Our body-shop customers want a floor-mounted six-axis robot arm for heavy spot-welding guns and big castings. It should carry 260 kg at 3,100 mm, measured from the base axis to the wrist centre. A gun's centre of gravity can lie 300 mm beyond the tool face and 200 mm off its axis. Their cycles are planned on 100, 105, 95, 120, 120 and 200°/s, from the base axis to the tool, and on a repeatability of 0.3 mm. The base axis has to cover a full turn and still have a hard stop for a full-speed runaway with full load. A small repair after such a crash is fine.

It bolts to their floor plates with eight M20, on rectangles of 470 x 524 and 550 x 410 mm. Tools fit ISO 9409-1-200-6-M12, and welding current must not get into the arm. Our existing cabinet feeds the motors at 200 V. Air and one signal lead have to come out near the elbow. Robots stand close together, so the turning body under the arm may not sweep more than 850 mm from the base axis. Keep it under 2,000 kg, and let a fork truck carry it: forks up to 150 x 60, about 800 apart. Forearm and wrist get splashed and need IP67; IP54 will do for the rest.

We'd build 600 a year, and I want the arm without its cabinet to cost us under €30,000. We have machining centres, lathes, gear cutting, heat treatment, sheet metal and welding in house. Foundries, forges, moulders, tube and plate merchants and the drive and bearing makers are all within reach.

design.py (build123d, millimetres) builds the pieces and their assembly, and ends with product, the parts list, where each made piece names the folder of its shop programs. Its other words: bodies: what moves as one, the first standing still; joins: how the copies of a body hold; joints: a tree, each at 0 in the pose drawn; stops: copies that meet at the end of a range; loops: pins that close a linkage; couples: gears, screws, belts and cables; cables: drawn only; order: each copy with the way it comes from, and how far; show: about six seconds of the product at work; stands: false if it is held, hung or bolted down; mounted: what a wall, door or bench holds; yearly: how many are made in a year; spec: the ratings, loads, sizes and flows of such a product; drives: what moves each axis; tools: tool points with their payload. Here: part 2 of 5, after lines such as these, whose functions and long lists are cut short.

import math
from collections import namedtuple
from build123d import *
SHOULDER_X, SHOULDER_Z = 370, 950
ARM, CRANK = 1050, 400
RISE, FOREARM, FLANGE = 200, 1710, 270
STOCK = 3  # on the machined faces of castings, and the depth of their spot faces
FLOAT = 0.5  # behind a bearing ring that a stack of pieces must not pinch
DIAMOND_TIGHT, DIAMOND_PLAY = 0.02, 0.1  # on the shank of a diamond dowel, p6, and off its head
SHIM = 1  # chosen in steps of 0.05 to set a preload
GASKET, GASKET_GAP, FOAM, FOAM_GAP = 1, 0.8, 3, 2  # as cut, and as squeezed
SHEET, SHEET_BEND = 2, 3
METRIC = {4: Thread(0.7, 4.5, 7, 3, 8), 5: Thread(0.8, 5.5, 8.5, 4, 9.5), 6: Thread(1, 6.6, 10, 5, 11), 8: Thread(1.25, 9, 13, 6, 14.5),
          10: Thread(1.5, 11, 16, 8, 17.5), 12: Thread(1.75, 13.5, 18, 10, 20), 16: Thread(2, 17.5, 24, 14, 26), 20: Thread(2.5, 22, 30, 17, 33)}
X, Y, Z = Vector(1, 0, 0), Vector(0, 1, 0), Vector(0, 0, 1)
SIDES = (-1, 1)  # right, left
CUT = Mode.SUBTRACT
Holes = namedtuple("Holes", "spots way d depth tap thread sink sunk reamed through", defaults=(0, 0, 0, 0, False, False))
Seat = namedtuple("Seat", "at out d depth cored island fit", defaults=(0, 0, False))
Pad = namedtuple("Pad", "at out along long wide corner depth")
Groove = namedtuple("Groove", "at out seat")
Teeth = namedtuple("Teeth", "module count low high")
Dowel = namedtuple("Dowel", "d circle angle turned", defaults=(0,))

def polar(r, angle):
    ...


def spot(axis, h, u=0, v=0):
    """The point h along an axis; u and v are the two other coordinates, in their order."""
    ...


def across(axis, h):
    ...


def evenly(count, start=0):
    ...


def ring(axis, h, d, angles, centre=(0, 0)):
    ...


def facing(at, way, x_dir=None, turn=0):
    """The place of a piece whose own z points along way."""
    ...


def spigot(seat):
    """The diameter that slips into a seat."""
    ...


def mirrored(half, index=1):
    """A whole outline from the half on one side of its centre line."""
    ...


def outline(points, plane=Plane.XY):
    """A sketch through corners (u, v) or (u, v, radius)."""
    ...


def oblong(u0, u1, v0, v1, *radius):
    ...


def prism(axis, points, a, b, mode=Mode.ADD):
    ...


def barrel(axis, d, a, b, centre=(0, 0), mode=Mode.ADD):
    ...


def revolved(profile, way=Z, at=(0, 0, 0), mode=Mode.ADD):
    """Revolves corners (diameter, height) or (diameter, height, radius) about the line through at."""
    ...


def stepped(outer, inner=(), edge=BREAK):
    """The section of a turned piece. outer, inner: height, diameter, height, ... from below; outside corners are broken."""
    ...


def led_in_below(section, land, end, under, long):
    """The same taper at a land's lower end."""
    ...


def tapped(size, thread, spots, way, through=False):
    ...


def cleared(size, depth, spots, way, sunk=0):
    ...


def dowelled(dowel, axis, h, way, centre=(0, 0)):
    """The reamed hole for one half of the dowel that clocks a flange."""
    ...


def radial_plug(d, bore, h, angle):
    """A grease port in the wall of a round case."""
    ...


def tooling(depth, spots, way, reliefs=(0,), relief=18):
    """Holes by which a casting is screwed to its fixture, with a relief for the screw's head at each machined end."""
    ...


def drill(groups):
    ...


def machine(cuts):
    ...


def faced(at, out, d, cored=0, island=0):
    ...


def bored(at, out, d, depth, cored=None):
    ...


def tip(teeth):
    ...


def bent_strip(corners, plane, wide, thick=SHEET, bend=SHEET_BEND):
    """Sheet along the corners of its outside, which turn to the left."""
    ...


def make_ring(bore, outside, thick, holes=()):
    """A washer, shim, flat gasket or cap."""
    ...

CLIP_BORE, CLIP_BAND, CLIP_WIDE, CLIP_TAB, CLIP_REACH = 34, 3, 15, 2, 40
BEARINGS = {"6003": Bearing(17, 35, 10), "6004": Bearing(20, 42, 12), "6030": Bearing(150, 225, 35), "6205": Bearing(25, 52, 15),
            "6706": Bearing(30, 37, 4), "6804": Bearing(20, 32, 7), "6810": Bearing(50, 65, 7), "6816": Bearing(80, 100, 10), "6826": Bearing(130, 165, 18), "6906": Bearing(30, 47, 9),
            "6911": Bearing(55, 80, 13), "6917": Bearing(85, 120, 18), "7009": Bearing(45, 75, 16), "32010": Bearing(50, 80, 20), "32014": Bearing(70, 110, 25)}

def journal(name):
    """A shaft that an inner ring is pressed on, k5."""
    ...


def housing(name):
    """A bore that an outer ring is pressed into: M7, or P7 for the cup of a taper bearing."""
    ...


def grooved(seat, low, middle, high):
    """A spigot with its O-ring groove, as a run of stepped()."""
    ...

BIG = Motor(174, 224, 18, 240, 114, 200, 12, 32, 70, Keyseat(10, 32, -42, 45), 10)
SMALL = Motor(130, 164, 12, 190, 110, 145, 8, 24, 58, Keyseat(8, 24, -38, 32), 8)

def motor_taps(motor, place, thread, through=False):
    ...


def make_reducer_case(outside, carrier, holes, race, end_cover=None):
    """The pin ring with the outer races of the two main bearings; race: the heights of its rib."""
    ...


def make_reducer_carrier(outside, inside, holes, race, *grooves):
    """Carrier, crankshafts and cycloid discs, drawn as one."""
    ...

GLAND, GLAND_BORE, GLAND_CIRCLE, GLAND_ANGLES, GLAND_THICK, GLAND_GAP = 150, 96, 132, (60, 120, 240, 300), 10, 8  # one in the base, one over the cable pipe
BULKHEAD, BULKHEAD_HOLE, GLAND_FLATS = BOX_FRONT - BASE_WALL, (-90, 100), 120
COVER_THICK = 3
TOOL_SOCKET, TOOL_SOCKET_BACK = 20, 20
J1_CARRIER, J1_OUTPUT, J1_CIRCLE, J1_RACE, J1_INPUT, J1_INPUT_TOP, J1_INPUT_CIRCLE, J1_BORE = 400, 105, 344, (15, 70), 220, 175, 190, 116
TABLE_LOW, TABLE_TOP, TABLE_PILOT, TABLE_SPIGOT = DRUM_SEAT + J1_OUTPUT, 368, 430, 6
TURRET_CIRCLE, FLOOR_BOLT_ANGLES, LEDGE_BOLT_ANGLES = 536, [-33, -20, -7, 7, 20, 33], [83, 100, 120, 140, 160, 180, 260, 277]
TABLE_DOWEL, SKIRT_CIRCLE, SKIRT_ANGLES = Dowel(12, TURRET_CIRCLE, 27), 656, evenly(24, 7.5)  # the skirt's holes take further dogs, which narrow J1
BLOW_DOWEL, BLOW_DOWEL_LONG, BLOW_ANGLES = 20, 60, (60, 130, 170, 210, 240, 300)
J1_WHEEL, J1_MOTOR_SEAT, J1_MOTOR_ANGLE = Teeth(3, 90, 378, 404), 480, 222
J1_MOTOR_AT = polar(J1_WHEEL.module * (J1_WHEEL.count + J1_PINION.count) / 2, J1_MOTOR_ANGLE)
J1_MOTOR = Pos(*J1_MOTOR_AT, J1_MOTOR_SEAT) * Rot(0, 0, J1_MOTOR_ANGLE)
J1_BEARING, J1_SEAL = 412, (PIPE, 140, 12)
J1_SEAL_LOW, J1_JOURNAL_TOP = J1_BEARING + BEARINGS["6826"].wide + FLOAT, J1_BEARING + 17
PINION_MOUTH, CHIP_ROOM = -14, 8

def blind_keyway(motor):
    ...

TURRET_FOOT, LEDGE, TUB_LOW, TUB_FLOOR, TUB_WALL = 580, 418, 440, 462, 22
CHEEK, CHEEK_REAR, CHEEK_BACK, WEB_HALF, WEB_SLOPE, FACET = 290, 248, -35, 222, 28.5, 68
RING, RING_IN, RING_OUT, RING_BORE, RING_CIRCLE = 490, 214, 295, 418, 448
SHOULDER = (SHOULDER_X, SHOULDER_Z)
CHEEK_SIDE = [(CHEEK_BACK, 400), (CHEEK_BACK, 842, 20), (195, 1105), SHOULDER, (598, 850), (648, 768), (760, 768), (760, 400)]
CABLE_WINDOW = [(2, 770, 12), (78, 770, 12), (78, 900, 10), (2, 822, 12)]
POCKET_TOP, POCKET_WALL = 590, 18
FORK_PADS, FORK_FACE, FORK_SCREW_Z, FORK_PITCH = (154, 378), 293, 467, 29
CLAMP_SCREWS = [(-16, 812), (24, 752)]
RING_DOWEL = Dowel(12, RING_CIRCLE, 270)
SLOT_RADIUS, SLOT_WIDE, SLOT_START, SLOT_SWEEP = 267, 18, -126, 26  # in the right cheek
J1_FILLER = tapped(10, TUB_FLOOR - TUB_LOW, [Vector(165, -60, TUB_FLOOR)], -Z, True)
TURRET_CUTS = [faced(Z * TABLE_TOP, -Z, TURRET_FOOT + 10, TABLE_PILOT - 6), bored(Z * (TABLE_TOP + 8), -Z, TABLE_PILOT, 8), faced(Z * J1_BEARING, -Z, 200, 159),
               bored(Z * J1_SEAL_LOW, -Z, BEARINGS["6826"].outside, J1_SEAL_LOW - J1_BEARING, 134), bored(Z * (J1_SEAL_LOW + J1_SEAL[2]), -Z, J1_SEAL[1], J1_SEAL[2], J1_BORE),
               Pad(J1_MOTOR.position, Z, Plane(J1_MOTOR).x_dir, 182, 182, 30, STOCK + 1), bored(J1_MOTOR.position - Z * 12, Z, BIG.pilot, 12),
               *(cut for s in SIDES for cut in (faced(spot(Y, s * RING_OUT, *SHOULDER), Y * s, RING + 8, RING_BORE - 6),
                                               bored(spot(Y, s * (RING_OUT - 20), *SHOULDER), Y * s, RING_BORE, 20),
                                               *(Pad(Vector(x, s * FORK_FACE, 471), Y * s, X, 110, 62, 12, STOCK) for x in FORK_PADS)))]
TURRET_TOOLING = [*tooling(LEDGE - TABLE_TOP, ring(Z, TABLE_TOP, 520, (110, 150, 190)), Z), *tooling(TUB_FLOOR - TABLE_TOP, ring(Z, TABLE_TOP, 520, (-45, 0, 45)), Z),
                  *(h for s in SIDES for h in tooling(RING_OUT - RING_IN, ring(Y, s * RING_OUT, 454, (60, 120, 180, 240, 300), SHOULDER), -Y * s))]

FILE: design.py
# No tool reaches down beside the cheeks, so the two bolts at the foot of each sit on a flat that is milled from the side.
LEDGE_FLATS = [Pad(Vector(-7, s * (CHEEK_REAR + 2), LEDGE - STOCK + 16), Y * s, X, 132, 32, 10, TURRET_FOOT / 2 - CHEEK_REAR) for s in SIDES]
TURRET_HOLES = [cleared(16, TUB_FLOOR - TABLE_TOP, ring(Z, TUB_FLOOR, TURRET_CIRCLE, FLOOR_BOLT_ANGLES), -Z, STOCK),
                cleared(16, LEDGE - TABLE_TOP, ring(Z, LEDGE, TURRET_CIRCLE, LEDGE_BOLT_ANGLES), -Z, STOCK),
                motor_taps(BIG, J1_MOTOR, 25), J1_FILLER, tapped(6, 14, ring(Z, TUB_FLOOR, GLAND_CIRCLE, GLAND_ANGLES), -Z), dowelled(TABLE_DOWEL, Z, TABLE_TOP, Z),
                Holes(ring(Z, TABLE_TOP, TURRET_CIRCLE, BLOW_ANGLES), Z, BLOW_DOWEL + DIAMOND_PLAY, BLOW_DOWEL_LONG / 2 + 2, reamed=True),
                *(holes for s in SIDES for holes in (
                    tapped(16, 30, ring(Y, s * RING_OUT, RING_CIRCLE, evenly(12, 15), SHOULDER), -Y * s), dowelled(RING_DOWEL, Y, s * RING_OUT, -Y * s, SHOULDER),
                    tapped(12, 23, [Vector(x + k * FORK_PITCH, s * FORK_FACE, FORK_SCREW_Z) for x in FORK_PADS for k in (-1, 0, 1)], -Y * s),
                    tapped(8, TUB_WALL, [Vector(x, s * CHEEK_REAR, z) for x, z in CLAMP_SCREWS], -Y * s, True),
                    tapped(8, TUB_WALL, [Vector(x, s * CHEEK_REAR, 506) for x in (16, 36)], -Y * s, True)))]


def tub_plan(z, wall=0):
    """The turret's tub at one height: its front leans forward, with a facet at each corner."""
    front = 482 + (z - 470) * math.tan(math.radians(WEB_SLOPE)) - 26 * (z < TUB_FLOOR) - 1.14 * wall
    half = [(front, WEB_HALF - 0.4 * wall, 10), (front - FACET + 0.6 * wall, CHEEK - wall, 10), (105 + 0.3 * wall, CHEEK - wall, 10), (50 + 0.3 * wall, CHEEK_REAR - wall, 10),
            (CHEEK_BACK - 10 - wall, CHEEK_REAR - wall)]
    return outline(mirrored(half), across(Z, z))


def turret_casting():
    with BuildPart() as turret:
        loft([tub_plan(z) for z in (TUB_LOW, 470, 1120)], ruled=True)
        loft([tub_plan(z, TUB_WALL) for z in (TUB_FLOOR, 1130)], ruled=True, mode=CUT)
        prism(Y, CHEEK_SIDE, -300, 300, Mode.INTERSECT)
        for s in SIDES:
            revolved([(RING_BORE - 6, RING_IN), (RING, RING_IN, 6), (RING, RING_OUT + STOCK), (RING_BORE - 6, RING_OUT + STOCK)], Y * s, spot(Y, 0, *SHOULDER))
            for x in FORK_PADS:
                prism(Y, oblong(x - 46, x + 46, 450, 492, 5), s * 245, s * (FORK_FACE + 2))
        barrel(Y, RING_BORE - 6, -300, 300, SHOULDER, CUT)
        barrel(Y, RING_BORE + 2, 16 - RING_OUT, RING_OUT - 16, SHOULDER, CUT)
        prism(Y, CABLE_WINDOW, -300, 300, CUT)
        with BuildSketch(across(Y, -CHEEK)):
            with BuildLine(mode=Mode.PRIVATE) as path:
                CenterArc(SHOULDER, SLOT_RADIUS, SLOT_START, SLOT_SWEEP)
            SlotArc(path.edge(), SLOT_WIDE)
        extrude(amount=TUB_WALL, dir=Y, mode=CUT)
        prism(X, oblong(RING_IN - 10, 250, SHOULDER_Z - 50, SHOULDER_Z + 85, 12), SHOULDER_X + 150, SHOULDER_X + RING, CUT)
        revolved([(0, TABLE_TOP - STOCK), (TURRET_FOOT, TABLE_TOP - STOCK), (TURRET_FOOT, LEDGE, 4), (464, LEDGE, 6), (464, TUB_FLOOR, 12), (0, TUB_FLOOR)])
        with BuildSketch(across(Z, LEDGE - 8)):
            Circle(TURRET_FOOT / 2 - 1)
            Polygon(*mirrored([(300, CHEEK - 1), (105, CHEEK - 1), (50, CHEEK_REAR - 1), (CHEEK_BACK, CHEEK_REAR - 1)]), align=None, mode=Mode.INTERSECT)
        extrude(amount=TUB_LOW - LEDGE + 12, dir=Z)
        with BuildSketch(across(Z, LEDGE - 8)):  # the wall round the J1 motor
            Circle(TURRET_FOOT / 2 - 0.5)
            Polygon((-100, -300), (-100, -CHEEK_REAR), (CHEEK_BACK + 5, -CHEEK_REAR), (CHEEK_BACK + 5, 0), (-180, -65), polar(400, 200), (-400, -300), align=None, mode=Mode.INTERSECT)
            with BuildSketch(mode=CUT):
                Circle(TURRET_FOOT / 2 - POCKET_WALL)
                Polygon(*oblong(-300, 0, -232, 10), align=None, mode=Mode.INTERSECT)
        extrude(amount=POCKET_TOP - LEDGE + 8, dir=Z)
        prism(Y, [(-98, POCKET_TOP - 5), (CHEEK_BACK + 2, POCKET_TOP - 5), (CHEEK_BACK + 2, 660), (CHEEK_BACK - 2, 612, 40), (-98, POCKET_TOP)], -CHEEK_REAR, -232)
        with BuildSketch(Plane(J1_MOTOR).offset(STOCK)):
            RectangleRounded(178, 178, 28)
        extrude(amount=LEDGE - 8 - J1_MOTOR_SEAT - STOCK)
        revolved([(0, 360), (TABLE_PILOT - 6, 360), (TABLE_PILOT - 6, TUB_LOW, 10), (190, TUB_LOW, 8), (190, J1_BEARING - STOCK), (159, J1_BEARING - STOCK),
                  (159, J1_SEAL_LOW - 2), (134, J1_SEAL_LOW - 2), (134, TUB_LOW), (J1_BORE, TUB_LOW), (J1_BORE, 500), (0, 500)], mode=CUT)
        barrel(Z, BIG.pilot - 6, LEDGE, 500, J1_MOTOR_AT, CUT)
    return turret.part


def make_turret():
    with BuildPart() as turret:
        add(turret_casting())
        machine(TURRET_CUTS + LEDGE_FLATS)
        drill(TURRET_TOOLING + TURRET_HOLES)
    return turret.part


# The harness: for each of the six motors, kind 0 is its power lead, 1 its brake lead and 2 its encoder lead.
LEADS, AIR_HOSE, TOOL_LEAD, TOOL_LEAD_SPOT = [(k, kind) for k in range(6) for kind in range(3)], 12, 8, (36, 0)


def lead_size(k, kind):
    return (14 if k < 3 else 11, 6, 7)[kind]


def lead_spot(k, kind):
    """Where a lead lies in the cable pipe; the air hose is in the middle."""
    return polar(36 if kind else 22, 60 * (3, 4, 2, 5, 0, 1)[k] + 30 + (0, -15, 15)[kind])


def gland_holes(thick):
    return cleared(6, thick, ring(Z, thick, GLAND_CIRCLE, GLAND_ANGLES), -Z)


GLAND_WAYS = [((0, 0), AIR_HOSE), (TOOL_LEAD_SPOT, TOOL_LEAD), *((lead_spot(*lead), lead_size(*lead)) for lead in LEADS)]
GLAND_HOLES = [gland_holes(GLAND_THICK), *(Holes([Vector(*at, GLAND_THICK)], -Z, d - 0.5, GLAND_THICK, through=True) for at, d in GLAND_WAYS)]


def make_gland_plate():
    """It grips the leads. A knife slits it from each hole to the rim, so that they go in with their plugs on; the slits are not drawn."""
    return make_ring(0, GLAND, GLAND_THICK, GLAND_HOLES)


def gland_ring_face():
    """Two flats let it through the base's rear window."""
    with BuildSketch() as face:
        Circle(GLAND / 2)
        Rectangle(GLAND_FLATS, 2 * GLAND, mode=Mode.INTERSECT)
    return face.sketch


def make_gland_ring():
    with BuildPart() as gland_ring:
        extrude(gland_ring_face(), COVER_THICK)
        barrel(Z, GLAND_BORE, 0, COVER_THICK, mode=CUT)
        drill([gland_holes(COVER_THICK)])
    return gland_ring.part


CLAMP_PLATE = [(-28, 826, 6), (-2, 826, 4), (-2, 796), (30, 796, 3), (30, 778), (38, 778, 3), (38, 738, 6), (8, 738, 6), (-28, 790, 10)]
CLAMP_HOLES = [cleared(8, COVER_THICK, [Vector(x, z, COVER_THICK) for x, z in CLAMP_SCREWS], -Z), Holes([Vector(x, 786, COVER_THICK) for x in (2, 20)], -Z, 6, COVER_THICK, through=True)]


def make_cable_bracket():
    with BuildPart() as bracket:
        prism(Z, CLAMP_PLATE, 0, COVER_THICK)
        drill(CLAMP_HOLES)
    return bracket.part


FORK_TUBE, FORK_LONG, FORK_LOW, FORK_BRACKET = (200, 100, 6, 9), 540, 482, 15
FORK_BRACKET_SHAPE = oblong(-45, 45, -17, 100, 4)
FORK_BRACKET_HOLES = cleared(12, FORK_BRACKET, [Vector(s * FORK_PITCH, 0, FORK_BRACKET) for s in SIDES], -Z)


def make_fork_pocket():
    wide, high, wall, corner = FORK_TUBE
    with BuildPart() as pocket:
        with BuildSketch(Plane.YZ):
            RectangleRounded(wide, high, corner)
            RectangleRounded(wide - 2 * wall, high - 2 * wall, corner - wall, mode=CUT)
        extrude(amount=FORK_LONG / 2, both=True)
    return pocket.part


def make_fork_bracket():
    with BuildPart() as bracket:
        prism(Z, FORK_BRACKET_SHAPE, 0, FORK_BRACKET)
        drill([FORK_BRACKET_HOLES])
    return bracket.part


# ---------------------------------------------------------------- J2 and J3: the same plate, reducer and motor on each side
ARM_FACE, CASE_PILOT, CASE_FLANGE, CASE_CIRCLE, CARRIER, CARRIER_CIRCLE = 180, 354, 35, 386, 330, 286
PLATE_RIM, PLATE_TOP, PLATE_MOTOR, PLATE_RECESS = 30, 50, 44, 8
CARRIER_TOP, SHOULDER_RACE, SHOULDER_O_RING = RING_OUT + PLATE_RECESS - ARM_FACE, (20, 80), -8
CASE_HOLES = cleared(12, CASE_FLANGE, ring(Z, CASE_FLANGE, CASE_CIRCLE, evenly(20, 9)), -Z)
CARRIER_TAPS = tapped(16, 32, ring(Z, CARRIER_TOP, CARRIER_CIRCLE, evenly(20)), -Z)
INPUT_GRIP, CARRIER_GROOVE = 60, Groove(Z * CARRIER_TOP, Z, 236)
CASE_DOWEL, CARRIER_DOWEL = Dowel(12, CASE_CIRCLE, 90), Dowel(12, CARRIER_CIRCLE, 45, turned=180)
SHOULDER_OUTLET = radial_plug(RING_BORE - 6, CARRIER, 13, 144)  # grease that enters at the plate passes the whole reducer


def make_shoulder_case():
    cover = stepped((-15, CARRIER + 2, -11, 44, 28), (-15, 0, 12, 20, 28), 0)
    return make_reducer_case((*grooved(CASE_PILOT, -15, SHOULDER_O_RING, 0), RING_BORE - 6, CASE_FLANGE, 364, 104), CARRIER,
                             [CASE_HOLES, dowelled(CASE_DOWEL, Z, 0, Z), SHOULDER_OUTLET], SHOULDER_RACE, cover)


def make_shoulder_carrier():
    return make_reducer_carrier((-10, spigot(CARRIER), CARRIER_TOP), (-10, 46, 75, 70, CARRIER_TOP),
                                [CARRIER_TAPS, dowelled(CARRIER_DOWEL, Z, CARRIER_TOP, -Z)], SHOULDER_RACE, CARRIER_GROOVE)


def make_shoulder_input():
    """The reducer's input gear, on the motor's shaft; its teeth are not drawn."""
    end = -BIG.reach - INPUT_GRIP
    with BuildPart() as gear:
        revolved(stepped((end, 44, end + 25, 36, -BIG.reach - 10, 56, PINION_MOUTH), (end, METRIC[BIG.end_screw].clear, -BIG.reach, BIG.shaft, PINION_MOUTH)))
        blind_keyway(BIG)
    return gear.part


PLATE_SECTION = [(108, PLATE_RECESS - STOCK), (322, PLATE_RECESS - STOCK), (324, -STOCK), (386, -STOCK), (388, -8 - STOCK), (424, -8 - STOCK), (426, -STOCK), (RING + 1, -STOCK),
                 (RING - 1, PLATE_RIM + STOCK), (412, PLATE_RIM + STOCK), (408, 23, 3), (384, 23, 3), (376, 30, 3), (356, 32, 6), (326, 44, 4), (322, PLATE_TOP + STOCK),
                 (236, PLATE_TOP + STOCK), (234, PLATE_MOTOR + STOCK), (110, PLATE_MOTOR + STOCK)]
PLATE_CUTS = [faced(Z * -8, -Z, 432, 380), Seat(Z * 0, -Z, RING + 10, 8, island=spigot(RING_BORE), fit=True), faced(Z * 0, -Z, 380, 318), bored(Z * PLATE_RECESS, -Z, CARRIER, PLATE_RECESS, 104),
              faced(Z * PLATE_TOP, Z, 332, 230), faced(Z * PLATE_RIM, Z, RING + 8, island=400), Seat(Z * PLATE_MOTOR, Z, 240, PLATE_TOP - PLATE_MOTOR, 104),
              bored(Z * (PLATE_RECESS - 1), Z, BIG.pilot, PLATE_MOTOR - PLATE_RECESS + 1)]
PLATE_TOOLING = tooling(PLATE_RIM, ring(Z, 0, RING_CIRCLE + 4, (0, 60, 120, 180, 240, 300)), Z, (0, 1))

PLATE_PLUG, GREASE_WAY = 90, PLATE_RECESS + 4
PLATE_HOLES = [cleared(16, PLATE_RIM, ring(Z, PLATE_RIM, RING_CIRCLE, evenly(12, 15)), -Z, 17),
               cleared(16, PLATE_TOP - PLATE_RECESS, ring(Z, PLATE_TOP, CARRIER_CIRCLE, evenly(20)), -Z),
               motor_taps(BIG, Pos(0, 0, PLATE_MOTOR), 25),
               tapped(8, 12, ring(Z, PLATE_RIM, RING_CIRCLE + 4, (-98, -53, -38, -22, -7, 7, 22, 37, 53, 68, 112, 127, 142, 157, 173, 187, 233)), -Z),
               dowelled(RING_DOWEL, Z, 0, Z), dowelled(CARRIER_DOWEL, Z, PLATE_RECESS, Z),
               tapped(10, PLATE_MOTOR - GREASE_WAY, ring(Z, PLATE_MOTOR, 208, [PLATE_PLUG]), -Z, True)]
PLATE_GAPS = (90, -30, 210)


def shoulder_plate_casting():
    with BuildPart() as plate:
        revolved(PLATE_SECTION)
        for angle in PLATE_GAPS:
            with Locations(Rot(0, 0, angle)):
                add(prism(X, [(-18, PLATE_RIM + 5), (-14, 24), (14, 24), (18, PLATE_RIM + 5)], 198, RING, Mode.PRIVATE), mode=CUT)
        with Locations(Rot(0, 0, PLATE_PLUG)):
            add(prism(Z, oblong(45, 111, -7, 7, 5), 0, GREASE_WAY, Mode.PRIVATE), mode=CUT)
    return plate.part


def make_shoulder_plate():
    with BuildPart() as plate:
        add(shoulder_plate_casting())
        machine(PLATE_CUTS)
        drill(PLATE_TOOLING + PLATE_HOLES)
    return plate.part


# ---------------------------------------------------------------- lower arm, crank and link: the origin is on the J2 axis
HUB, ARM_FLANGE, ARM_FLANGE_BACK, ARM_WALL = 384, 462, 150, 14
ARM_REAR, ARM_FRONT, ARM_KNEE, ARM_RIGHT, ARM_LEFT, ARM_FOOT, ARM_FORK = -68, 198, 635, -155, 160, 63, 182
EAR, EAR_IN, EAR_OUT, EAR_FLOOR, ELBOW_SEAL = 170, 140, 225, 165, (70, 100, 10)
CAGE_ROOM = 5  # a 32014's cage stands out beyond its cup, and turns in the mouth of the seal's seat
EAR_SEAL_FLOOR, EAR_SEAL_CORE = EAR_FLOOR - CAGE_ROOM - ELBOW_SEAL[2], ELBOW_SEAL[1] - 2 * STOCK
CAP_CIRCLE, EAR_PORT = 154, 157.5
CRANK_BEARING = 70
CRANK_BEARING_END = CRANK_BEARING + BEARINGS["6030"].wide
ARM_BOSSES = [(-6, 816), (87, 762), (-46, 724), (40, 674), (-19, 307), (62, 299), (135, 271)]
ARM_SCOOP = mirrored([(0, ARM - 200), (55, ARM - 200, 45), (85, ARM - 150, 20), (EAR_IN, ARM - 140, 20), (EAR_IN, ARM + 100)], 0)[1:]
ELBOW, HARNESS_Y, LUG_FACE = (0, ARM), -45, -206
ARM_CLIP = facing((87, HARNESS_Y + CLIP_REACH, ARM - 300), -X)
INDEX_BLOCK, INDEX_LONG = Rot(0, -53, 0) * facing((260, -186, 0), -Z), 60
INDEX_SCREWS = [INDEX_BLOCK, INDEX_BLOCK * Pos(0, 0, -INDEX_LONG) * Rot(180, 0, 0)]
REAR_BOSS, ARM_SEAM, ARM_RECESS = Vector(ARM_REAR - 16, -130, 347), 1, 18
RECESS_FRONT, RECESS_FLOOR = 172, (333, 401)
HUB_FLOOR = ARM_FOOT - 18
# A ring rib under the open fork keeps the box square when J1 twists it; the harness and the core pass through its window
ARM_RIB, ARM_RIB_ROUND, ARM_RIB_WINDOW = (685, 697), 5, oblong(-5, 115, -90, 90, 50)


def arm_side(z):
    """The y of the arm's right wall, which leans out toward the fork."""
    return ARM_RIGHT - (ARM_FORK + ARM_RIGHT) * max(z - ARM_KNEE, 0) / (ARM - 100 - ARM_KNEE)


def reducer_seat(side):
    return [faced(Y * side * ARM_FACE, Y * side, RING_BORE + 2, CASE_PILOT - 6), bored(Y * side * (ARM_FACE - 17), Y * side, CASE_PILOT, 17)]


def reducer_holes(side):
    return tapped(12, 24, ring(Y, side * ARM_FACE, CASE_CIRCLE, evenly(20, 9)), -Y * side), dowelled(CASE_DOWEL, Y, side * ARM_FACE, -Y * side)


def reducer_flange(side):
    revolved([(0, 130), (HUB - 2, 130), (HUB - 2, ARM_FLANGE_BACK - 4, 5), (ARM_FLANGE, ARM_FLANGE_BACK, 4), (ARM_FLANGE, ARM_FACE - 2, 3), (RING_BORE - 2, ARM_FACE - 2),
              (RING_BORE - 4, ARM_FACE + STOCK), (0, ARM_FACE + STOCK)], Y * side)


ARM_CUTS = [*reducer_seat(-1), faced(Y * CRANK_BEARING_END, Y, 170, 104), Seat(Y * CRANK_BEARING, Y, 196, BEARINGS["6030"].wide, island=journal("6030"), fit=True),
            *(cut for s in SIDES for cut in (faced(spot(Y, s * EAR_OUT, *ELBOW), Y * s, EAR + 8, 104),
                                            bored(spot(Y, s * EAR_FLOOR, *ELBOW), Y * s, housing("32014"), EAR_OUT - EAR_FLOOR, EAR_SEAL_CORE),
                                            bored(spot(Y, s * EAR_SEAL_FLOOR, *ELBOW), Y * s, ELBOW_SEAL[1], EAR_FLOOR - EAR_SEAL_FLOOR, 76)))]
ARM_TOOLING = [*tooling(ARM_FACE - ARM_FLANGE_BACK + 3, ring(Y, -ARM_FACE, 410, (198, 270, 324)), Y),
               *(h for s in SIDES for h in tooling(EAR_OUT - EAR_IN, ring(Y, s * EAR_OUT, 138, (0, 90, 180), ELBOW), -Y * s))]
EAR_PORTS = tapped(10, 32, [p for s in SIDES for p in ring(Y, s * 203, EAR + 4, [EAR_PORT], ELBOW)], -spot(Y, 0, *polar(1, EAR_PORT)), True)
RIM_TAPS = [tapped(10, 16, ring(Y, -165, ARM_FLANGE, [a]), -spot(Y, 0, *polar(1, a))) for a in (-14, -29)]
ARM_HOLES = [*reducer_holes(-1), EAR_PORTS, *RIM_TAPS, *(tapped(5, 12, ring(Y, s * EAR_OUT, CAP_CIRCLE, evenly(4, 45), ELBOW), -Y * s) for s in SIDES),
             tapped(10, 12, [Vector(x, round(arm_side(z)) - 8, z) for x, z in ARM_BOSSES], Y), tapped(10, 12, [REAR_BOSS], X),
             *(tapped(8, 16, [p.position], -Plane(p).z_dir) for p in INDEX_SCREWS), tapped(8, 16, [ARM_CLIP.position], X)]


def arm_column(wall):
    """The box of the arm, or with a wall the room in it."""
    top, low = ARM + 2 * wall, -wall
    side = [(ARM_REAR + wall, low), (ARM_FRONT - 12 - wall, low), (ARM_FRONT - wall, 250, 600), (ARM_FRONT - wall, ARM_KNEE, 60), (84 - 1.6 * wall, top), (ARM_REAR + wall, top)]
    front = [(ARM_RIGHT + wall, low), (ARM_FOOT - wall, low), (ARM_FOOT - wall, 275 + wall / 2, 110 + wall), (ARM_LEFT - wall, 400 + wall / 2, 130 - wall), (ARM_LEFT - wall, ARM_KNEE, 600),
             (ARM_FORK - wall, ARM - 100, 600), (ARM_FORK - wall, top), (wall - ARM_FORK, top), (wall - ARM_FORK, ARM - 100, 600), (ARM_RIGHT + wall, ARM_KNEE, 600)]
    with BuildPart(mode=Mode.PRIVATE) as column:
        prism(Y, side, -200, 200)
        prism(X, front, -100, 220, Mode.INTERSECT)
        fillet([e for e in column.edges() if abs((e @ 0).Z - (e @ 1).Z) > 0.1], 24 - wall)
    return column.part


def rib_edges(core):
    return core.faces().filter_by(Plane.XY).filter_by_position(Axis.Z, ARM_RIB[0] - 1, ARM_RIB[1] + 1).edges()


def lower_arm_casting():
    with BuildPart() as arm:
        add(arm_column(0))
        prism(Y, [(0, 200), (ARM_FRONT - 4, 200), (ARM_FRONT + ARM_SEAM, 260), (ARM_FRONT + ARM_SEAM, ARM_KNEE, 60), (84 + ARM_SEAM, ARM), (0, ARM)], -2, 2)  # the mould's parting seam
        revolved([(0, -140), (HUB, -140), (HUB, ARM_FOOT + 0.5, 14), (200, ARM_FOOT + 0.5), (176, ARM_FOOT + 1), (172, CRANK_BEARING - 2), (170, CRANK_BEARING + STOCK), (156, CRANK_BEARING + STOCK),
                  (156, CRANK_BEARING_END + STOCK), (0, CRANK_BEARING_END + STOCK)], Y)
        reducer_flange(-1)
        prism(Y, [(-170, 70), (0, 70), (0, 330), (ARM_REAR + 2, 330), (ARM_REAR + 2, 215, 70), (-135, 180)], ARM_RIGHT + 1, -120)
        with BuildSketch(across(Y, LUG_FACE)):  # the lug for a stop block, where one is fitted to narrow J2
            Circle(252)
            Circle(RING_BORE / 2 + 3, mode=CUT)
            Polygon((0, 0), polar(400, -7), polar(400, 25), polar(400, 58), align=None, mode=Mode.INTERSECT)
        extrude(amount=40, dir=Y)
        with BuildSketch(across(Y, -170)):
            Circle(250)
            Circle(150, mode=CUT)
            Polygon((0, 0), polar(400, -7), polar(400, 25), polar(400, 52), align=None, mode=Mode.INTERSECT)
        extrude(amount=55, dir=Y)
        with Locations(INDEX_BLOCK):
            add(prism(Z, oblong(-30, 11, -18, 18, 2), -INDEX_LONG, 0, Mode.PRIVATE))
        for s in SIDES:
            revolved([(0, EAR_IN - 5), (EAR + 8, EAR_IN - 5), (EAR + 6, ARM_FORK + 6, 20), (EAR, EAR_OUT + STOCK), (0, EAR_OUT + STOCK)], Y * s, spot(Y, 0, *ELBOW))
        for x, z in ARM_BOSSES:
            revolved([(0, -12), (42, -12), (38, 0), (32, 8, 2), (0, 8)], -Y, (x, round(arm_side(z)), z))
        revolved([(0, 0), (28, 0, 3), (34, 29), (0, 29)], X, REAR_BOSS)
        with BuildPart(mode=CUT) as core:
            add(arm_column(ARM_WALL))
            prism(Z, oblong(ARM_REAR, ARM_FRONT, -ARM_FORK, ARM_FORK), *ARM_RIB, CUT)
            prism(Z, ARM_RIB_WINDOW, *ARM_RIB)
            fillet(rib_edges(core), ARM_RIB_ROUND)
            prism(Y, oblong(-100, 220, 60, ARM - 160), -140, 200, Mode.INTERSECT)
            fillet(rib_edges(core).group_by(Axis.Y)[0], ARM_RIB_ROUND)
        revolved([(0, -143), (HUB - 44, -143, 12), (HUB - 44, HUB_FLOOR, 12), (110, HUB_FLOOR), (110, 120), (0, 120)], Y, mode=CUT)
        barrel(Y, CASE_PILOT - 6, -190, -160, mode=CUT)
        prism(X, ARM_SCOOP, -120, 220, CUT)
        prism(X, oblong(-118, 118, ARM - 345, ARM, 35), -80, ARM_REAR + 30, CUT)
        prism(Y, [(-100, ARM - 195), (14, ARM - 195, 15), (14, ARM - 98, 10), (-100, ARM - 98)], -EAR_IN - 5, EAR_IN + 5, CUT)  # the elbow's tail swings in here
        prism(Y, [(0, 0), *(polar(230, a) for a in (138, 196, 254, 312))], HARNESS_Y - 40, HARNESS_Y + 40, CUT)  # the harness enters here
        revolved([(0, 0), (20, 0), (24, 72), (0, 72)], X, ARM_CLIP.position)
        floor = ARM_RIGHT + ARM_RECESS
        prism(X, [(ARM_RIGHT + 12, 295), (floor + ARM_WALL, 328, 10), (floor + ARM_WALL, 406, 10), (ARM_RIGHT + 12, 446)], 118, 190)  # the wall behind the recess
        prism(X, [(ARM_RIGHT - 1, 305), *((floor, z, 4) for z in RECESS_FLOOR), (ARM_RIGHT - 1, 436)], 132, RECESS_FRONT, CUT)
        for s in SIDES:
            revolved(stepped((EAR_IN - 1, 78, EAR_SEAL_FLOOR + 2, EAR_SEAL_CORE, EAR_FLOOR + 2, 104, EAR_OUT + 5), edge=0), Y * s, spot(Y, 0, *ELBOW), CUT)
    return arm.part


def make_lower_arm():
    with BuildPart() as arm:
        add(lower_arm_casting())
        machine(ARM_CUTS)
        drill(ARM_TOOLING + ARM_HOLES)
    return arm.part


EYE, EYE_IN, EYE_OUT, EYE_CAP, EYE_CIRCLE, PIN_BOSS = 104, 70, 122, 140, 92, -10
PIN_FLOORS = CRANK_PIN_FLOOR, TAIL_PIN_FLOOR = 14, 22  # the crank holds its pin at one end, and so more deeply
PIN_HEAD, PIN_SHOULDER, PIN_BOSS_D, EYE_BORE = 60, 57, 96, 70
PIN_SEAT_UNDER = 0.03  # P7, on pins that are m6 for their bearings
Cap = namedtuple("Cap", "d bore circle angles")
ELBOW_CAP, LINK_CAP, CAP_THICK = Cap(EAR, 112, CAP_CIRCLE, evenly(4, 45)), Cap(EYE, 82, EYE_CIRCLE, evenly(10)), 5


def cap_holes(cap, thick=CAP_THICK):
    return cleared(5, thick, ring(Z, thick, cap.circle, cap.angles), -Z)


def make_elbow_cap():
    return make_ring(0, ELBOW_CAP.d, CAP_THICK, [cap_holes(ELBOW_CAP)])


def tabbed_cap_face():
    """The left cap has a tab at its foot."""
    with BuildSketch() as face:
        Circle(ELBOW_CAP.d / 2)
        add(outline(mirrored([(20, ELBOW_CAP.d / 2 - 8), (11, ELBOW_CAP.d / 2 + 14, 9)], 0)))
    return face.sketch


def make_left_elbow_cap():
    with BuildPart() as cap:
        extrude(tabbed_cap_face(), CAP_THICK)
        drill([cap_holes(ELBOW_CAP)])
    return cap.part


def make_link_cap():
    return make_ring(0, LINK_CAP.d, CAP_THICK, [cap_holes(LINK_CAP)])


def make_elbow_gasket():
    return make_ring(ELBOW_CAP.bore, ELBOW_CAP.d, GASKET, [cap_holes(ELBOW_CAP, GASKET)])


def make_link_gasket():
    return make_ring(LINK_CAP.bore, LINK_CAP.d, GASKET, [cap_holes(LINK_CAP, GASKET)])


def pin_seat(floor):
    return [faced(Vector(-CRANK, EYE_IN, 0), Y, PIN_SHOULDER + 1.5), bored(Vector(-CRANK, floor, 0), Y, BEARINGS["32010"].bore - PIN_SEAT_UNDER, EYE_IN - floor, 0)]


def pin_tap(floor):
    return tapped(16, floor - PIN_BOSS, [Vector(-CRANK, floor, 0)], -Y, True)


def pin_boss(x):
    revolved([(0, PIN_BOSS), (PIN_BOSS_D - 4, PIN_BOSS, 6), (PIN_BOSS_D, EYE_IN - 4), (PIN_SHOULDER, EYE_IN - 4), (PIN_SHOULDER, EYE_IN + STOCK), (0, EYE_IN + STOCK)], Y, (x, 0, 0))


CRANK_FACE, CRANK_FLOOR = CRANK_BEARING - 2, CRANK_BEARING_END + FLOAT
# The web is as thick as the pin's boss; its upper edge dips, to clear the link and the lower arm.
CRANK_NOSE = [(x - CRANK, z) for x, z in (polar(PIN_BOSS_D / 2, a) for a in (71, 243))]
CRANK_SIDE = [(-100, 150), (-205, 14, 80), (-290, 14, 200), *CRANK_NOSE, (-290, -112, 100), (-100, -150)]
CRANK_PLAN = [(-90, 72), (-90, 140), (-215, 140, 60), (-305, EYE_IN - 4, 50), (-CRANK - 60, EYE_IN - 4), (-CRANK - 60, PIN_BOSS), (-275, PIN_BOSS, 30), (-200, 72, 25)]
CRANK_CUTS = [*reducer_seat(1), faced(Y * CRANK_FACE, -Y, 270, 219), bored(Y * CRANK_FLOOR, -Y, BEARINGS["6030"].outside, CRANK_FLOOR - CRANK_FACE, 204),
              Seat(Vector(-CRANK, PIN_BOSS + 2, 0), -Y, 46, 2), *pin_seat(CRANK_PIN_FLOOR)]
CRANK_TOOLING = tooling(ARM_FACE - ARM_FLANGE_BACK + 3, ring(Y, ARM_FACE, 410, (0, 72, 126, 234, 288)), -Y)
CRANK_HOLES = [*reducer_holes(1), pin_tap(CRANK_PIN_FLOOR), *(Holes(ring(Y, ARM_FLANGE_BACK - 2 - 10 * pad, 432, angles), Y, 13, 12) for pad, angles in ((0, (-31, -16, -1, 14, -80)), (1, (32, 47, -48, -63))))]


def crank_casting():
    with BuildPart() as crank:
        prism(Y, CRANK_SIDE, PIN_BOSS, 150)
        barrel(Y, PIN_BOSS_D, PIN_BOSS, 150, (-CRANK, 0))
        prism(Z, CRANK_PLAN, -160, 160, Mode.INTERSECT)
        barrel(Y, PIN_SHOULDER, PIN_BOSS, EYE_IN + STOCK, (-CRANK, 0))
        revolved([(0, CRANK_FACE - STOCK), (262, CRANK_FACE - STOCK), (266, CRANK_FACE + 3), (HUB - 10, CRANK_FACE + 3, 14), (HUB - 8, 135), (0, 135)], Y)
        reducer_flange(1)
        for angle in (40, -55):  # pads for stop blocks, where these are fitted to narrow J3
            with Locations(Rot(0, -angle, 0)):
                add(prism(Y, oblong(180, 226, -48, 48, 5), ARM_FLANGE_BACK - 12, ARM_FLANGE_BACK + 2, Mode.PRIVATE))
        revolved([(0, 60), (219, 60), (219, CRANK_BEARING_END - 2), (204, CRANK_BEARING_END - 2), (204, CRANK_BEARING_END + 12), (320, CRANK_BEARING_END + 12, 8), (320, 144, 8), (0, 144)], Y, mode=CUT)
        barrel(Y, CASE_PILOT - 6, 160, 190, mode=CUT)
    return crank.part


def make_crank():
    with BuildPart() as crank:
        add(crank_casting())
        machine(CRANK_CUTS)
        drill(CRANK_TOOLING + CRANK_HOLES)
    return crank.part


# The link's origin is on its lower pin.
LINK_SHAPE = [(42, 0), (-32, 385, 500), (47, ARM), (-47, ARM), (-160, 355, 380), (-48, -10)]
LINK_LUGS = [(-132, 320), (-132, 390)]
LINK_CUTS = [cut for z, top in ((0, EYE_CAP), (ARM, EYE_OUT)) for cut in (
    faced(Vector(0, EYE_IN, z), -Y, EYE + 6, EYE_BORE), bored(Vector(0, EYE_IN + BEARINGS["32010"].wide, z), -Y, housing("32010"), BEARINGS["32010"].wide, EYE_BORE),
    faced(Vector(0, top, z), Y, EYE + 6, EYE_BORE), bored(Vector(0, EYE_OUT - BEARINGS["32010"].wide, z), Y, housing("32010"), top - EYE_OUT + BEARINGS["32010"].wide, EYE_BORE))]
LINK_TOOLING = [tapped(8, 50, [Vector(x, EYE_OUT + 1, z) for x, z in LINK_LUGS], -Y, True), Holes([Vector(-20, EYE_OUT - 3, 90), Vector(-10, EYE_OUT - 3, ARM - 90)], -Y, 6.6, 46, through=True)]
EYE_PORTS = [tapped(10, (EYE - EYE_BORE) / 2, [Vector(0, (EYE_IN + EYE_OUT) / 2, z + s * EYE / 2)], Z * -s, True) for z, s in zip((0, ARM), SIDES)]
LINK_HOLES = [tapped(5, 12, ring(Y, EYE_CAP, EYE_CIRCLE, evenly(10)), -Y), *EYE_PORTS]


def link_casting():
    with BuildPart() as link:
        prism(Y, LINK_SHAPE, EYE_IN + 3, EYE_OUT - 3)
        fillet([e for e in link.edges() if abs((e @ 0).Z - (e @ 1).Z) > 20], 7)
        for z, top in ((0, EYE_CAP), (ARM, EYE_OUT)):
            barrel(Y, EYE, EYE_IN - STOCK, top + STOCK, (0, z))
            revolved(stepped((60, EYE_BORE + 4, EYE_IN + 17, EYE_BORE, EYE_OUT - 17, EYE_BORE + 4, 150), edge=0), Y, (0, 0, z), CUT)
        for x, z in LINK_LUGS:
            revolved([(0, 110), (28, 110), (24, EYE_OUT + 1), (0, EYE_OUT + 1)], Y, (x, 0, z))
    return link.part


def make_link():
    with BuildPart() as link:
        add(link_casting())
        machine(LINK_CUTS)
        drill(LINK_TOOLING + LINK_HOLES)
    return link.part


# A pin is pressed into its seat and bottoms on a shim, which sets the bearings' preload. Its z is the robot's y
LUG_OUT, LUG_IN, LUG_FLOOR = 136, 50, 80
ELBOW_PIN_HEAD = EAR_FLOOR + BEARINGS["32014"].wide
Puller = namedtuple("Puller", "d pitch long top")  # the thread in a pin's head, by which it is drawn out again once its screw is out
ELBOW_PULLER, LINK_PULLER = Puller(36, 1.5, 11, ELBOW_PIN_HEAD + 16), Puller(27, 1.5, 13, EYE_CAP - 2)
ELBOW_PIN_D, ELBOW_PIN_END, ELBOW_PIN_LEAD = BEARINGS["32014"].bore + 0.02, LUG_FLOOR + SHIM, (4, 5)  # its end passes the seal from the lip's side
ELBOW_PIN = led_in_below(stepped((ELBOW_PIN_END, ELBOW_PIN_D, ELBOW_PIN_HEAD, 82, ELBOW_PULLER.top),
                                 (ELBOW_PIN_END, 22, ELBOW_PIN_HEAD + 2, ELBOW_PULLER.d - ELBOW_PULLER.pitch, ELBOW_PULLER.top), 1), ELBOW_PIN_D, ELBOW_PIN_END, *ELBOW_PIN_LEAD)
LINK_PIN, UPPER_LINK_PIN = (stepped((floor + SHIM, BEARINGS["32010"].bore + 0.02, EYE_OUT, spigot(PIN_HEAD), LINK_PULLER.top),
                                    (floor + SHIM, 17.5, EYE_OUT, LINK_PULLER.d - LINK_PULLER.pitch, LINK_PULLER.top), 1) for floor in PIN_FLOORS)


def make_pin(section, puller):
    with BuildPart() as pin:
        revolved(section)
        barrel(Z, puller.d, puller.top - puller.long, puller.top, mode=CUT)
    return pin.part


def make_elbow_pin():
    return make_pin(ELBOW_PIN, ELBOW_PULLER)


def make_link_pin():
    return make_pin(LINK_PIN, LINK_PULLER)


def make_upper_link_pin():
    return make_pin(UPPER_LINK_PIN, LINK_PULLER)


# ---------------------------------------------------------------- elbow: the origin is on its pivot
ELBOW_FACE, ELBOW_FLANGE, ELBOW_PILOT, ELBOW_CIRCLE, MOTOR_FACE, HOOD_FACE = -20, 296, 210, 258, -168, -154
AXIS = (0, RISE)
J4_WHEEL, J5_WHEEL, J6_WHEEL = Teeth(2, 72, -76, -56), Teeth(2, 64, -100, -80), Teeth(2, 58, -124, -104)
WRIST_WHEELS, PAIR_TEETH, MOTOR_ANGLES = (J4_WHEEL, J5_WHEEL, J6_WHEEL), 96, (90, 0, 180)
J4_PINION, J5_PINION, J6_PINION = WRIST_PINIONS = [Teeth(w.module, PAIR_TEETH - w.count, MOTOR_FACE - w.high - 1, MOTOR_FACE - w.low + 1) for w in WRIST_WHEELS]
MOTOR_SPOTS = ring(X, MOTOR_FACE, J4_WHEEL.module * PAIR_TEETH, MOTOR_ANGLES, AXIS)
WRIST_MOTORS = [facing(p, -X, turn=turn) for p, turn in zip(MOTOR_SPOTS, (45, 45, -45))]
TAIL_BEARING = -143
MOTOR_PLATE = mirrored([(14, RISE + 208, 8), (30, RISE + 208, 8), (30, RISE + 166, 8), (150, RISE + 46, 8), (192, RISE + 44, 8), (192, RISE - 6, 12), (104, RISE - 92, 12)], 0)[1:-1]
GEAR_CASE = [(22, 164, 12), (146, 34, 12), (146, -28, 12), (90, -90, 12)], [(18, 128, 12), (104, 40, 12), (104, -28, 12), (70, -87, 12)]
HOOD_SCREWS = [(s * y, RISE + z) for s in SIDES for y, z in ((178, 30), (16, 196))]
TAIL_RIGHT, TAIL_END, TAIL_LOW, TAIL_LEFT = -110, -330, -62, EYE_IN - 4
TAIL_BOSSES, BOX_SCREWS, TRAY_SCREWS = [(-278, 37), (-211, 37)], [(-322, -14), (-322, 80)], [(x, y) for x in (-300, -150) for y in (-101, 56)]
# A saddle joins lugs, tail and gear case in one, and its inside corners are rounded, for all of J3's moment passes them.
SADDLE, SADDLE_BACK, SADDLE_FRONT, SADDLE_LOW, SADDLE_ROUND, LUG = LUG_OUT - 4, MOTOR_FACE + STOCK, ELBOW_FACE - 10, -45, 30, 116
TAIL_TOP, TAIL_INSIDE, CASE_FLOOR, CASE_LOW, BRIDGE_LOW, BRIDGE_TOP = 72, (TAIL_RIGHT + 18, TAIL_LEFT - 22), RISE - 102, RISE - 143, 28, 46
SADDLE_SIDE = [(SADDLE_FRONT, SADDLE_LOW), (SADDLE_FRONT, RISE - 15), (SADDLE_BACK, RISE - 15), (SADDLE_BACK, SADDLE_LOW, 15)]
HAUNCH = [(-240, 56), (-240, TAIL_TOP), (SADDLE_BACK, TAIL_TOP, 40), (SADDLE_BACK, RISE - 80), (-140, RISE - 80), (-140, 56)]
TUNNEL = [(-260, -90), (60, -90), (60, BRIDGE_LOW), (-54, BRIDGE_LOW, 8), (-54, CASE_LOW, 10), (-98, CASE_LOW, 30), (-138, CASE_FLOOR, 30), (-260, CASE_FLOOR)]  # the harness runs in it
SADDLE_CORE = [(20, -4), (20, CASE_LOW - 8), (50, 92, 20), (-TAIL_INSIDE[0], 138, 11), (-TAIL_INSIDE[0], -4, 16)]  # one on each side of the drain thins the saddle
TAIL_PLATE = [(-CRANK, -44), (TAIL_END, TAIL_LOW, 30), (-110, TAIL_LOW, 20), (-80, 0), (-140, TAIL_TOP), (-356, TAIL_TOP, 20), (-CRANK - 20, 40)]
TAIL_CHEEK = [(-440, TAIL_TOP, 16), (-454, -14, 30), (-402, -62, 30), (-280, -4, 160), (-150, -40), (-150, TAIL_TOP)]
TAIL_BLOCK = [(-348, TAIL_TOP), (-352, TAIL_TOP - 4), (-352, 54, 4), (-316, 54, 10), (-280, 10, 20), (-150, -40), (-150, TAIL_TOP)]  # it ties plate and cheek together, clear of the link's sweep
TAIL_POCKET = [(-245, 26, 10), (-175, 0, 10), (-175, 52, 10), (-245, 52, 10)]
AIR_OUTLET, TOOL_OUTLET, ELBOW_CLIP = (-55, 15), (-55, 55), facing((-45, CLIP_REACH - 7, BRIDGE_LOW), -Z, Y)
ELBOW_DOWEL = Dowel(10, ELBOW_CIRCLE, 90)
ELBOW_INLET, ELBOW_DRAIN = (tapped(10, 54, ring(X, x, d, [a], AXIS), -Vector(0, *polar(1, a)), True) for x, d, a in ((-64, 282, 45), (-72, 2 * (RISE - CASE_LOW), 270)))
ELBOW_GROOVE = Groove(spot(X, ELBOW_FACE, *AXIS), X, 230)
ELBOW_CUTS = [faced(spot(X, ELBOW_FACE, *AXIS), X, ELBOW_FLANGE + 4, 186), bored(spot(X, ELBOW_FACE - 12, *AXIS), X, ELBOW_PILOT, 12),
              faced(spot(X, TAIL_BEARING + 15, *AXIS), X, 72), bored(spot(X, TAIL_BEARING - FLOAT, *AXIS), X, BEARINGS["6205"].outside, 15 + FLOAT, 40),
              *(cut for m in WRIST_MOTORS for cut in (Pad(m.position, -X, Plane(m).x_dir, 134, 134, 22, STOCK + 1), bored(m.position + X * 10, -X, SMALL.pilot, 10, 88))),
              *(cut for s in SIDES for cut in (faced(Y * s * LUG_OUT, Y * s, 104), bored(Y * s * LUG_FLOOR, Y * s, BEARINGS["32014"].bore - PIN_SEAT_UNDER, LUG_OUT - LUG_FLOOR, 20))),
              bored(Vector(-CRANK, EYE_OUT + 3, 0), Y, PIN_HEAD, EYE_CAP - EYE_OUT - 3), *pin_seat(TAIL_PIN_FLOOR), ELBOW_GROOVE]
MOTOR_BOLTS = sorted((p for m in WRIST_MOTORS for p in motor_taps(SMALL, m, 15).spots), key=lambda p: math.hypot(p.Y, p.Z - RISE))  # only the outer three go through, into the open
ELBOW_HOLES = [tapped(6, 11, [Vector(HOOD_FACE, y, z) for y, z in HOOD_SCREWS], -X, True), tapped(10, 24, [Vector(x, TAIL_RIGHT - 6, z) for x, z in TAIL_BOSSES], Y, True),
               tapped(12, 28, ring(X, ELBOW_FACE, ELBOW_CIRCLE, evenly(18), AXIS), -X),
               tapped(SMALL.screw, 15, MOTOR_BOLTS[:-3], X), tapped(SMALL.screw, HOOD_FACE - MOTOR_FACE, MOTOR_BOLTS[-3:], X, True),
               *(tapped(20, LUG_FLOOR - LUG_IN, [Y * s * LUG_FLOOR], -Y * s, True) for s in SIDES), pin_tap(TAIL_PIN_FLOOR),
               tapped(6, 12, [Vector(x, TAIL_RIGHT, z) for x, z in BOX_SCREWS], Y), tapped(6, 12, [Vector(x, y, TAIL_LOW) for x, y in TRAY_SCREWS], Z),
               tapped(8, 18, [ELBOW_CLIP.position], Z),
               tapped(6, 14, [Vector(x, EYE_CAP, 54) for x in (-412, -388)], -Y, True), dowelled(ELBOW_DOWEL, X, ELBOW_FACE, -X, AXIS), ELBOW_INLET, ELBOW_DRAIN]

def elbow_housing_casting():
    with BuildPart() as elbow:
        prism(Y, SADDLE_SIDE, -SADDLE, SADDLE)
        prism(Y, HAUNCH, TAIL_RIGHT, SADDLE)
        prism(Y, oblong(-40, 36, BRIDGE_LOW, BRIDGE_TOP, 6), -100, 100)
        with BuildPart(mode=CUT):
            prism(Y, TUNNEL, *TAIL_INSIDE)
            prism(X, oblong(*TAIL_INSIDE, -120, CASE_FLOOR, 24), -270, 70, Mode.INTERSECT)
        with BuildSketch(across(Y, -SADDLE), across(Y, -TAIL_INSIDE[0])) as cheeks:
            add(outline(SADDLE_SIDE))
            Circle(LUG / 2)
            fillet([cheeks.vertices().sort_by_distance(p)[0] for p in ((SADDLE_FRONT, LUG / 2), (-LUG / 3, SADDLE_LOW))], SADDLE_ROUND)
        extrude(amount=SADDLE + TAIL_INSIDE[0], dir=Y)
        prism(X, MOTOR_PLATE, SADDLE_BACK, HOOD_FACE)
        loft([outline([(y, RISE + z, r) for y, z, r in mirrored(half, 0)], across(X, x)) for half, x in zip(GEAR_CASE, (HOOD_FACE - 1, -62))], ruled=True)
        revolved([(0, -125), (200, -125), (276, -95, 20), (280, -52, 6), (ELBOW_FLANGE, -50, 3), (ELBOW_FLANGE, ELBOW_FACE + STOCK), (0, ELBOW_FACE + STOCK)], X, spot(X, 0, *AXIS))
        with BuildPart():
            revolved([(ELBOW_PILOT, -40), (ELBOW_FLANGE + 20, -40), (ELBOW_FLANGE + 20, SADDLE_FRONT), (ELBOW_FLANGE, SADDLE_FRONT, 8), (ELBOW_FLANGE, ELBOW_FACE), (ELBOW_PILOT, ELBOW_FACE)], X, spot(X, 0, *AXIS))
            prism(X, oblong(-SADDLE, SADDLE, 0, RISE), -50, 0, Mode.INTERSECT)
        for motor in WRIST_MOTORS:
            with BuildSketch(Plane(motor).offset(STOCK)):
                RectangleRounded(130, 130, 20)
            extrude(amount=-8)
        for p in MOTOR_SPOTS[1:]:
            revolved([(0, 5), (108, 5), (106, 96, 8), (70, 112), (0, 112)], X, p)
        for s in SIDES:
            revolved([(0, LUG_IN), (LUG - 6, LUG_IN, 8), (LUG - 3, SADDLE - 10), (98, SADDLE - 10), (96, LUG_OUT + STOCK), (0, LUG_OUT + STOCK)], Y * s)
            prism(X, oblong(s * 184, s * 191, RISE + 6, RISE + 38, 2), MOTOR_FACE - 18, HOOD_FACE - 2)  # a lug to grip it by
        prism(Y, [(TAIL_END, TAIL_LOW), (-80, TAIL_LOW, 30), (-50, 0), (-60, TAIL_TOP), (TAIL_END, TAIL_TOP)], TAIL_RIGHT, TAIL_INSIDE[0])
        prism(Y, TAIL_PLATE, TAIL_INSIDE[1], TAIL_LEFT - 0.5)
        prism(X, oblong(TAIL_RIGHT, TAIL_LEFT - 4, TAIL_LOW, 92, 4), TAIL_END, TAIL_END + 16)
        pin_boss(-CRANK)
        prism(Y, TAIL_CHEEK, EYE_OUT + 4, EYE_CAP)
        prism(Y, TAIL_BLOCK, TAIL_LEFT - 10, SADDLE)
        prism(Z, [(-172, EYE_CAP), (-150, SADDLE), (-150, EYE_CAP)], TAIL_LOW, TAIL_TOP, CUT)
        prism(Y, TAIL_POCKET, TAIL_LEFT + 10, EYE_CAP + 1, CUT)
        for x, z in TAIL_BOSSES:
            revolved([(0, -2), (38, -2), (32, 6, 2), (0, 6)], -Y, (x, TAIL_RIGHT, z))
        for s in SIDES:
            with BuildPart(mode=CUT) as core:
                prism(X, [(s * y, *rest) for y, *rest in SADDLE_CORE], -134, -68)
                fillet(core.edges().filter_by(Axis.X, reverse=True), 10)
        barrel(X, 70, TAIL_END - 1, TAIL_END + 17, AIR_OUTLET, CUT)
        revolved([(0, TAIL_BEARING - 2), (40, TAIL_BEARING - 2), (40, TAIL_BEARING + 3), (46, TAIL_BEARING + 3), (46, TAIL_BEARING + 18), (66, TAIL_BEARING + 18), (70, TAIL_BEARING, 4),
                  (170, TAIL_BEARING, 12), (186, -50), (186, ELBOW_FACE - 10), (ELBOW_PILOT - 6, ELBOW_FACE - 10), (ELBOW_PILOT - 6, 0), (0, 0)], X, spot(X, 0, *AXIS), CUT)
        for p, pinion in zip(MOTOR_SPOTS, WRIST_PINIONS):
            end = max(4 - pinion.low, 94)
            revolved([(0, -5), (SMALL.pilot - 6, -5), (SMALL.pilot - 6, 8), (max(tip(pinion) + 8, 88), 8), (tip(pinion) + 8, 40), (tip(pinion) + 6, end, 6), (0, end)], X, p, CUT)
        for s in SIDES:
            barrel(Y, 60, s * (LUG_FLOOR + 2), s * (LUG_OUT + 5), mode=CUT)
        barrel(Y, PIN_HEAD - 2 * STOCK, EYE_OUT, EYE_CAP + 1, (-CRANK, 0), CUT)
    return elbow.part


def make_elbow_housing():
    with BuildPart() as elbow:
        add(elbow_housing_casting())
        machine(ELBOW_CUTS)
        drill(ELBOW_HOLES)
    return elbow.part


HOOD_BACK, HOOD_LOW = -456, 128
HOOD_PATH = mirrored([(215, HOOD_LOW), (215, 292), (98, 428)], 0)
HOOD_END = [p if p[1] == HOOD_LOW else (*p, SHEET_BEND + SHEET) for p in HOOD_PATH]
HOOD_FRONT = HOOD_END + mirrored([(-156, HOOD_LOW), (-156, RISE + 40, 5), (-26, RISE + 174, 5)], 0)
HOOD_HOLES = cleared(6, SHEET, [Vector(y, z, SHEET) for y, z in HOOD_SCREWS], -Z)
HOOD_SIDE_HOLES = [Holes([Vector(HOOD_PATH[0][0], HOOD_LOW + 35, x - HOOD_BACK) for x in places], -X, d, SHEET, through=True) for places, d in (((-340, -378), 7), ((-420,), 12))]


def make_hood():
    with BuildPart() as hood:
        bent_strip(HOOD_PATH, Plane.XY, HOOD_FACE - HOOD_BACK)
        drill(HOOD_SIDE_HOLES)
    return hood.part


def make_hood_front():
    with BuildPart() as front:
        prism(Z, HOOD_FRONT, 0, SHEET)
        drill([HOOD_HOLES])
    return front.part


def make_hood_back():
    with BuildPart() as back:
        prism(Z, HOOD_END, 0, SHEET)
    return back.part


BOX_LOW, BOX_HIGH, BOX_REAR, BOX_LEFT = -60, 106, -432, -16
BOX_PATH = [(TAIL_END - 21, BOX_LEFT), (BOX_REAR, BOX_LEFT), (BOX_REAR, TAIL_RIGHT - SHEET), (TAIL_END + 16, TAIL_RIGHT - SHEET)]  # the left leg is short
BOX_LID = [(TAIL_END - 1, BOX_LEFT), (*BOX_PATH[1], SHEET_BEND + SHEET), (*BOX_PATH[2], SHEET_BEND + SHEET), (TAIL_END - 1, TAIL_RIGHT - SHEET)]
BOX_HOLES = cleared(6, SHEET, [Vector(x, TAIL_RIGHT - SHEET, z - BOX_LOW) for x, z in BOX_SCREWS], Y)
OUTLET_HOLES = [Holes([Vector(BOX_REAR, y, z - BOX_LOW)], X, d, SHEET, through=True) for (y, z), d in ((AIR_OUTLET, 17.5), (TOOL_OUTLET, TOOL_SOCKET + 0.5))]
TRAY = oblong(TAIL_END + 4, -130, TAIL_RIGHT, TAIL_LEFT - 1, 5)
TRAY_HOLES = [cleared(6, SHEET, [Vector(x, y, 0) for x, y in TRAY_SCREWS], Z), Holes([Vector(x, y, 0) for x in (-250, -190) for y in (-65, -5)], Z, 8, SHEET, through=True)]


def make_elbow_box():
    with BuildPart() as box:
        bent_strip(BOX_PATH, Plane.XY, BOX_HIGH - BOX_LOW)
        drill([BOX_HOLES, *OUTLET_HOLES])
    return box.part


def make_box_lid():
    with BuildPart() as lid:
        prism(Z, BOX_LID, 0, SHEET)
    return lid.part


def make_cable_tray():
    with BuildPart() as tray:
        prism(Z, TRAY, 0, SHEET)
        drill(TRAY_HOLES)
    return tray.part


# ---------------------------------------------------------------- forearm and drive shafts: z runs along the forearm from the elbow
TUBE, TUBE_BORE, TUBE_FROM, TUBE_TO, FOREARM_END, ELBOW_FLANGE_FRONT = 165, 145, 112, 1217, 1372, 3
J4_FLANGE, J4_PILOT, J4_CIRCLE, J4_PILOT_DEEP = 286, 236, 262, 16
# Seven lip seals part the elbow's gear case, the J4 reducer and the wrist from each other and from the dry forearm
J4_SHAFT_SEAL, J5_SHAFT_SEAL, J6_SHAFT_SEAL, J4_INPUT_SEAL, NECK_SEAL, J6_NECK_SEAL = (85, 110, 12), (55, 72, 8), (30, 42, 7), (80, 100, 10), (52, 68, 8), (22, 32, 7)
LIP_LEAD = (4.5, 5)  # DIN 3760, on the two Ø80 lands that pass their seals from the lip's side
SHAFT_BEARING, FRONT_WALL, FRONT_WALL_THICK = ELBOW_FACE - 10, FOREARM_END - 62, 14
REAR_SEAL, FRONT_SEAL = SHAFT_BEARING + BEARINGS["6917"].wide, FRONT_WALL - J4_INPUT_SEAL[2]
FOREARM_OUTSIDE = [(ELBOW_PILOT + 2 * STOCK, SHAFT_BEARING - STOCK), (ELBOW_PILOT + 2 * STOCK, ELBOW_FACE - STOCK, 2), (ELBOW_FLANGE, ELBOW_FACE - STOCK), (ELBOW_FLANGE, ELBOW_FLANGE_FRONT, 2),
                   (230, ELBOW_FLANGE_FRONT, 2), (230, 10, 3), (178, 52, 70), (174, 76, 20), (184, 88, 8), (184, 100, 8), (TUBE, TUBE_FROM, 12),
                   (TUBE, TUBE_TO, 12), (184, TUBE_TO + 12, 8), (184, TUBE_TO + 26, 8), (174, TUBE_TO + 38, 20), (178, TUBE_TO + 66, 60), (J4_FLANGE, FOREARM_END - 32, 8), (J4_FLANGE, FOREARM_END + STOCK)]
FOREARM_INSIDE = [(J4_PILOT - 2 * STOCK, FOREARM_END + STOCK), (J4_PILOT - 2 * STOCK, FOREARM_END - 38, 6), (186, FRONT_WALL, 6), (94, FRONT_WALL), (94, FRONT_SEAL + 2), (86, FRONT_SEAL + 2),
                  (86, FRONT_WALL - FRONT_WALL_THICK), (160, FRONT_WALL - FRONT_WALL_THICK, 4), (TUBE_BORE, TUBE_TO + 56, 20), (TUBE_BORE, 60, 30), (200, 6, 8), (200, -14, 6), (140, -14, 6),
                  (132, 6, 3), (96, 6), (96, -2), (104, -2), (104, REAR_SEAL - 2), (114, REAR_SEAL - 2), (114, SHAFT_BEARING - STOCK)]
FOREARM_CUTS = [faced(Z * SHAFT_BEARING, -Z, ELBOW_PILOT + 12, 114), Seat(Z * ELBOW_FACE, -Z, ELBOW_FLANGE + 8, ELBOW_FACE - SHAFT_BEARING, island=spigot(ELBOW_PILOT), fit=True),
                bored(Z * REAR_SEAL, -Z, housing("6917"), BEARINGS["6917"].wide, 104), bored(Z * (REAR_SEAL + J4_SHAFT_SEAL[2]), -Z, J4_SHAFT_SEAL[1], J4_SHAFT_SEAL[2], 96),
                faced(Z * FOREARM_END, Z, J4_FLANGE + 6, J4_PILOT - 6), bored(Z * (FOREARM_END - J4_PILOT_DEEP), Z, J4_PILOT, J4_PILOT_DEEP),
                bored(Z * FRONT_SEAL, Z, J4_INPUT_SEAL[1], J4_INPUT_SEAL[2], 86)]
FOREARM_DOWEL, PLUG_LEAN, PLUG_AT = Dowel(10, J4_CIRCLE, 90), 44, Vector(-117, 0, 1309)
FOREARM_PORT = tapped(10, 22, [PLUG_AT], Vector(math.cos(math.radians(PLUG_LEAN)), 0, math.sin(math.radians(PLUG_LEAN))), True)
PAD_PLACES, PAD_LONG, PAD_WIDE, PAD_TOP, PAD_HIGH = (150, 324, 1028), 72, 48, 28, 20
TIE_ANGLES = (60, 120, 240, 300)  # the fixture's tie rods pass through both flanges
FOREARM_TOOLING = [holes for face, way, depth, relief in ((FOREARM_END, -Z, 52, 16), (ELBOW_FACE, Z, ELBOW_FLANGE_FRONT - ELBOW_FACE, 18))
                   for holes in tooling(depth, ring(Z, face, ELBOW_CIRCLE, TIE_ANGLES), way, relief=relief)]
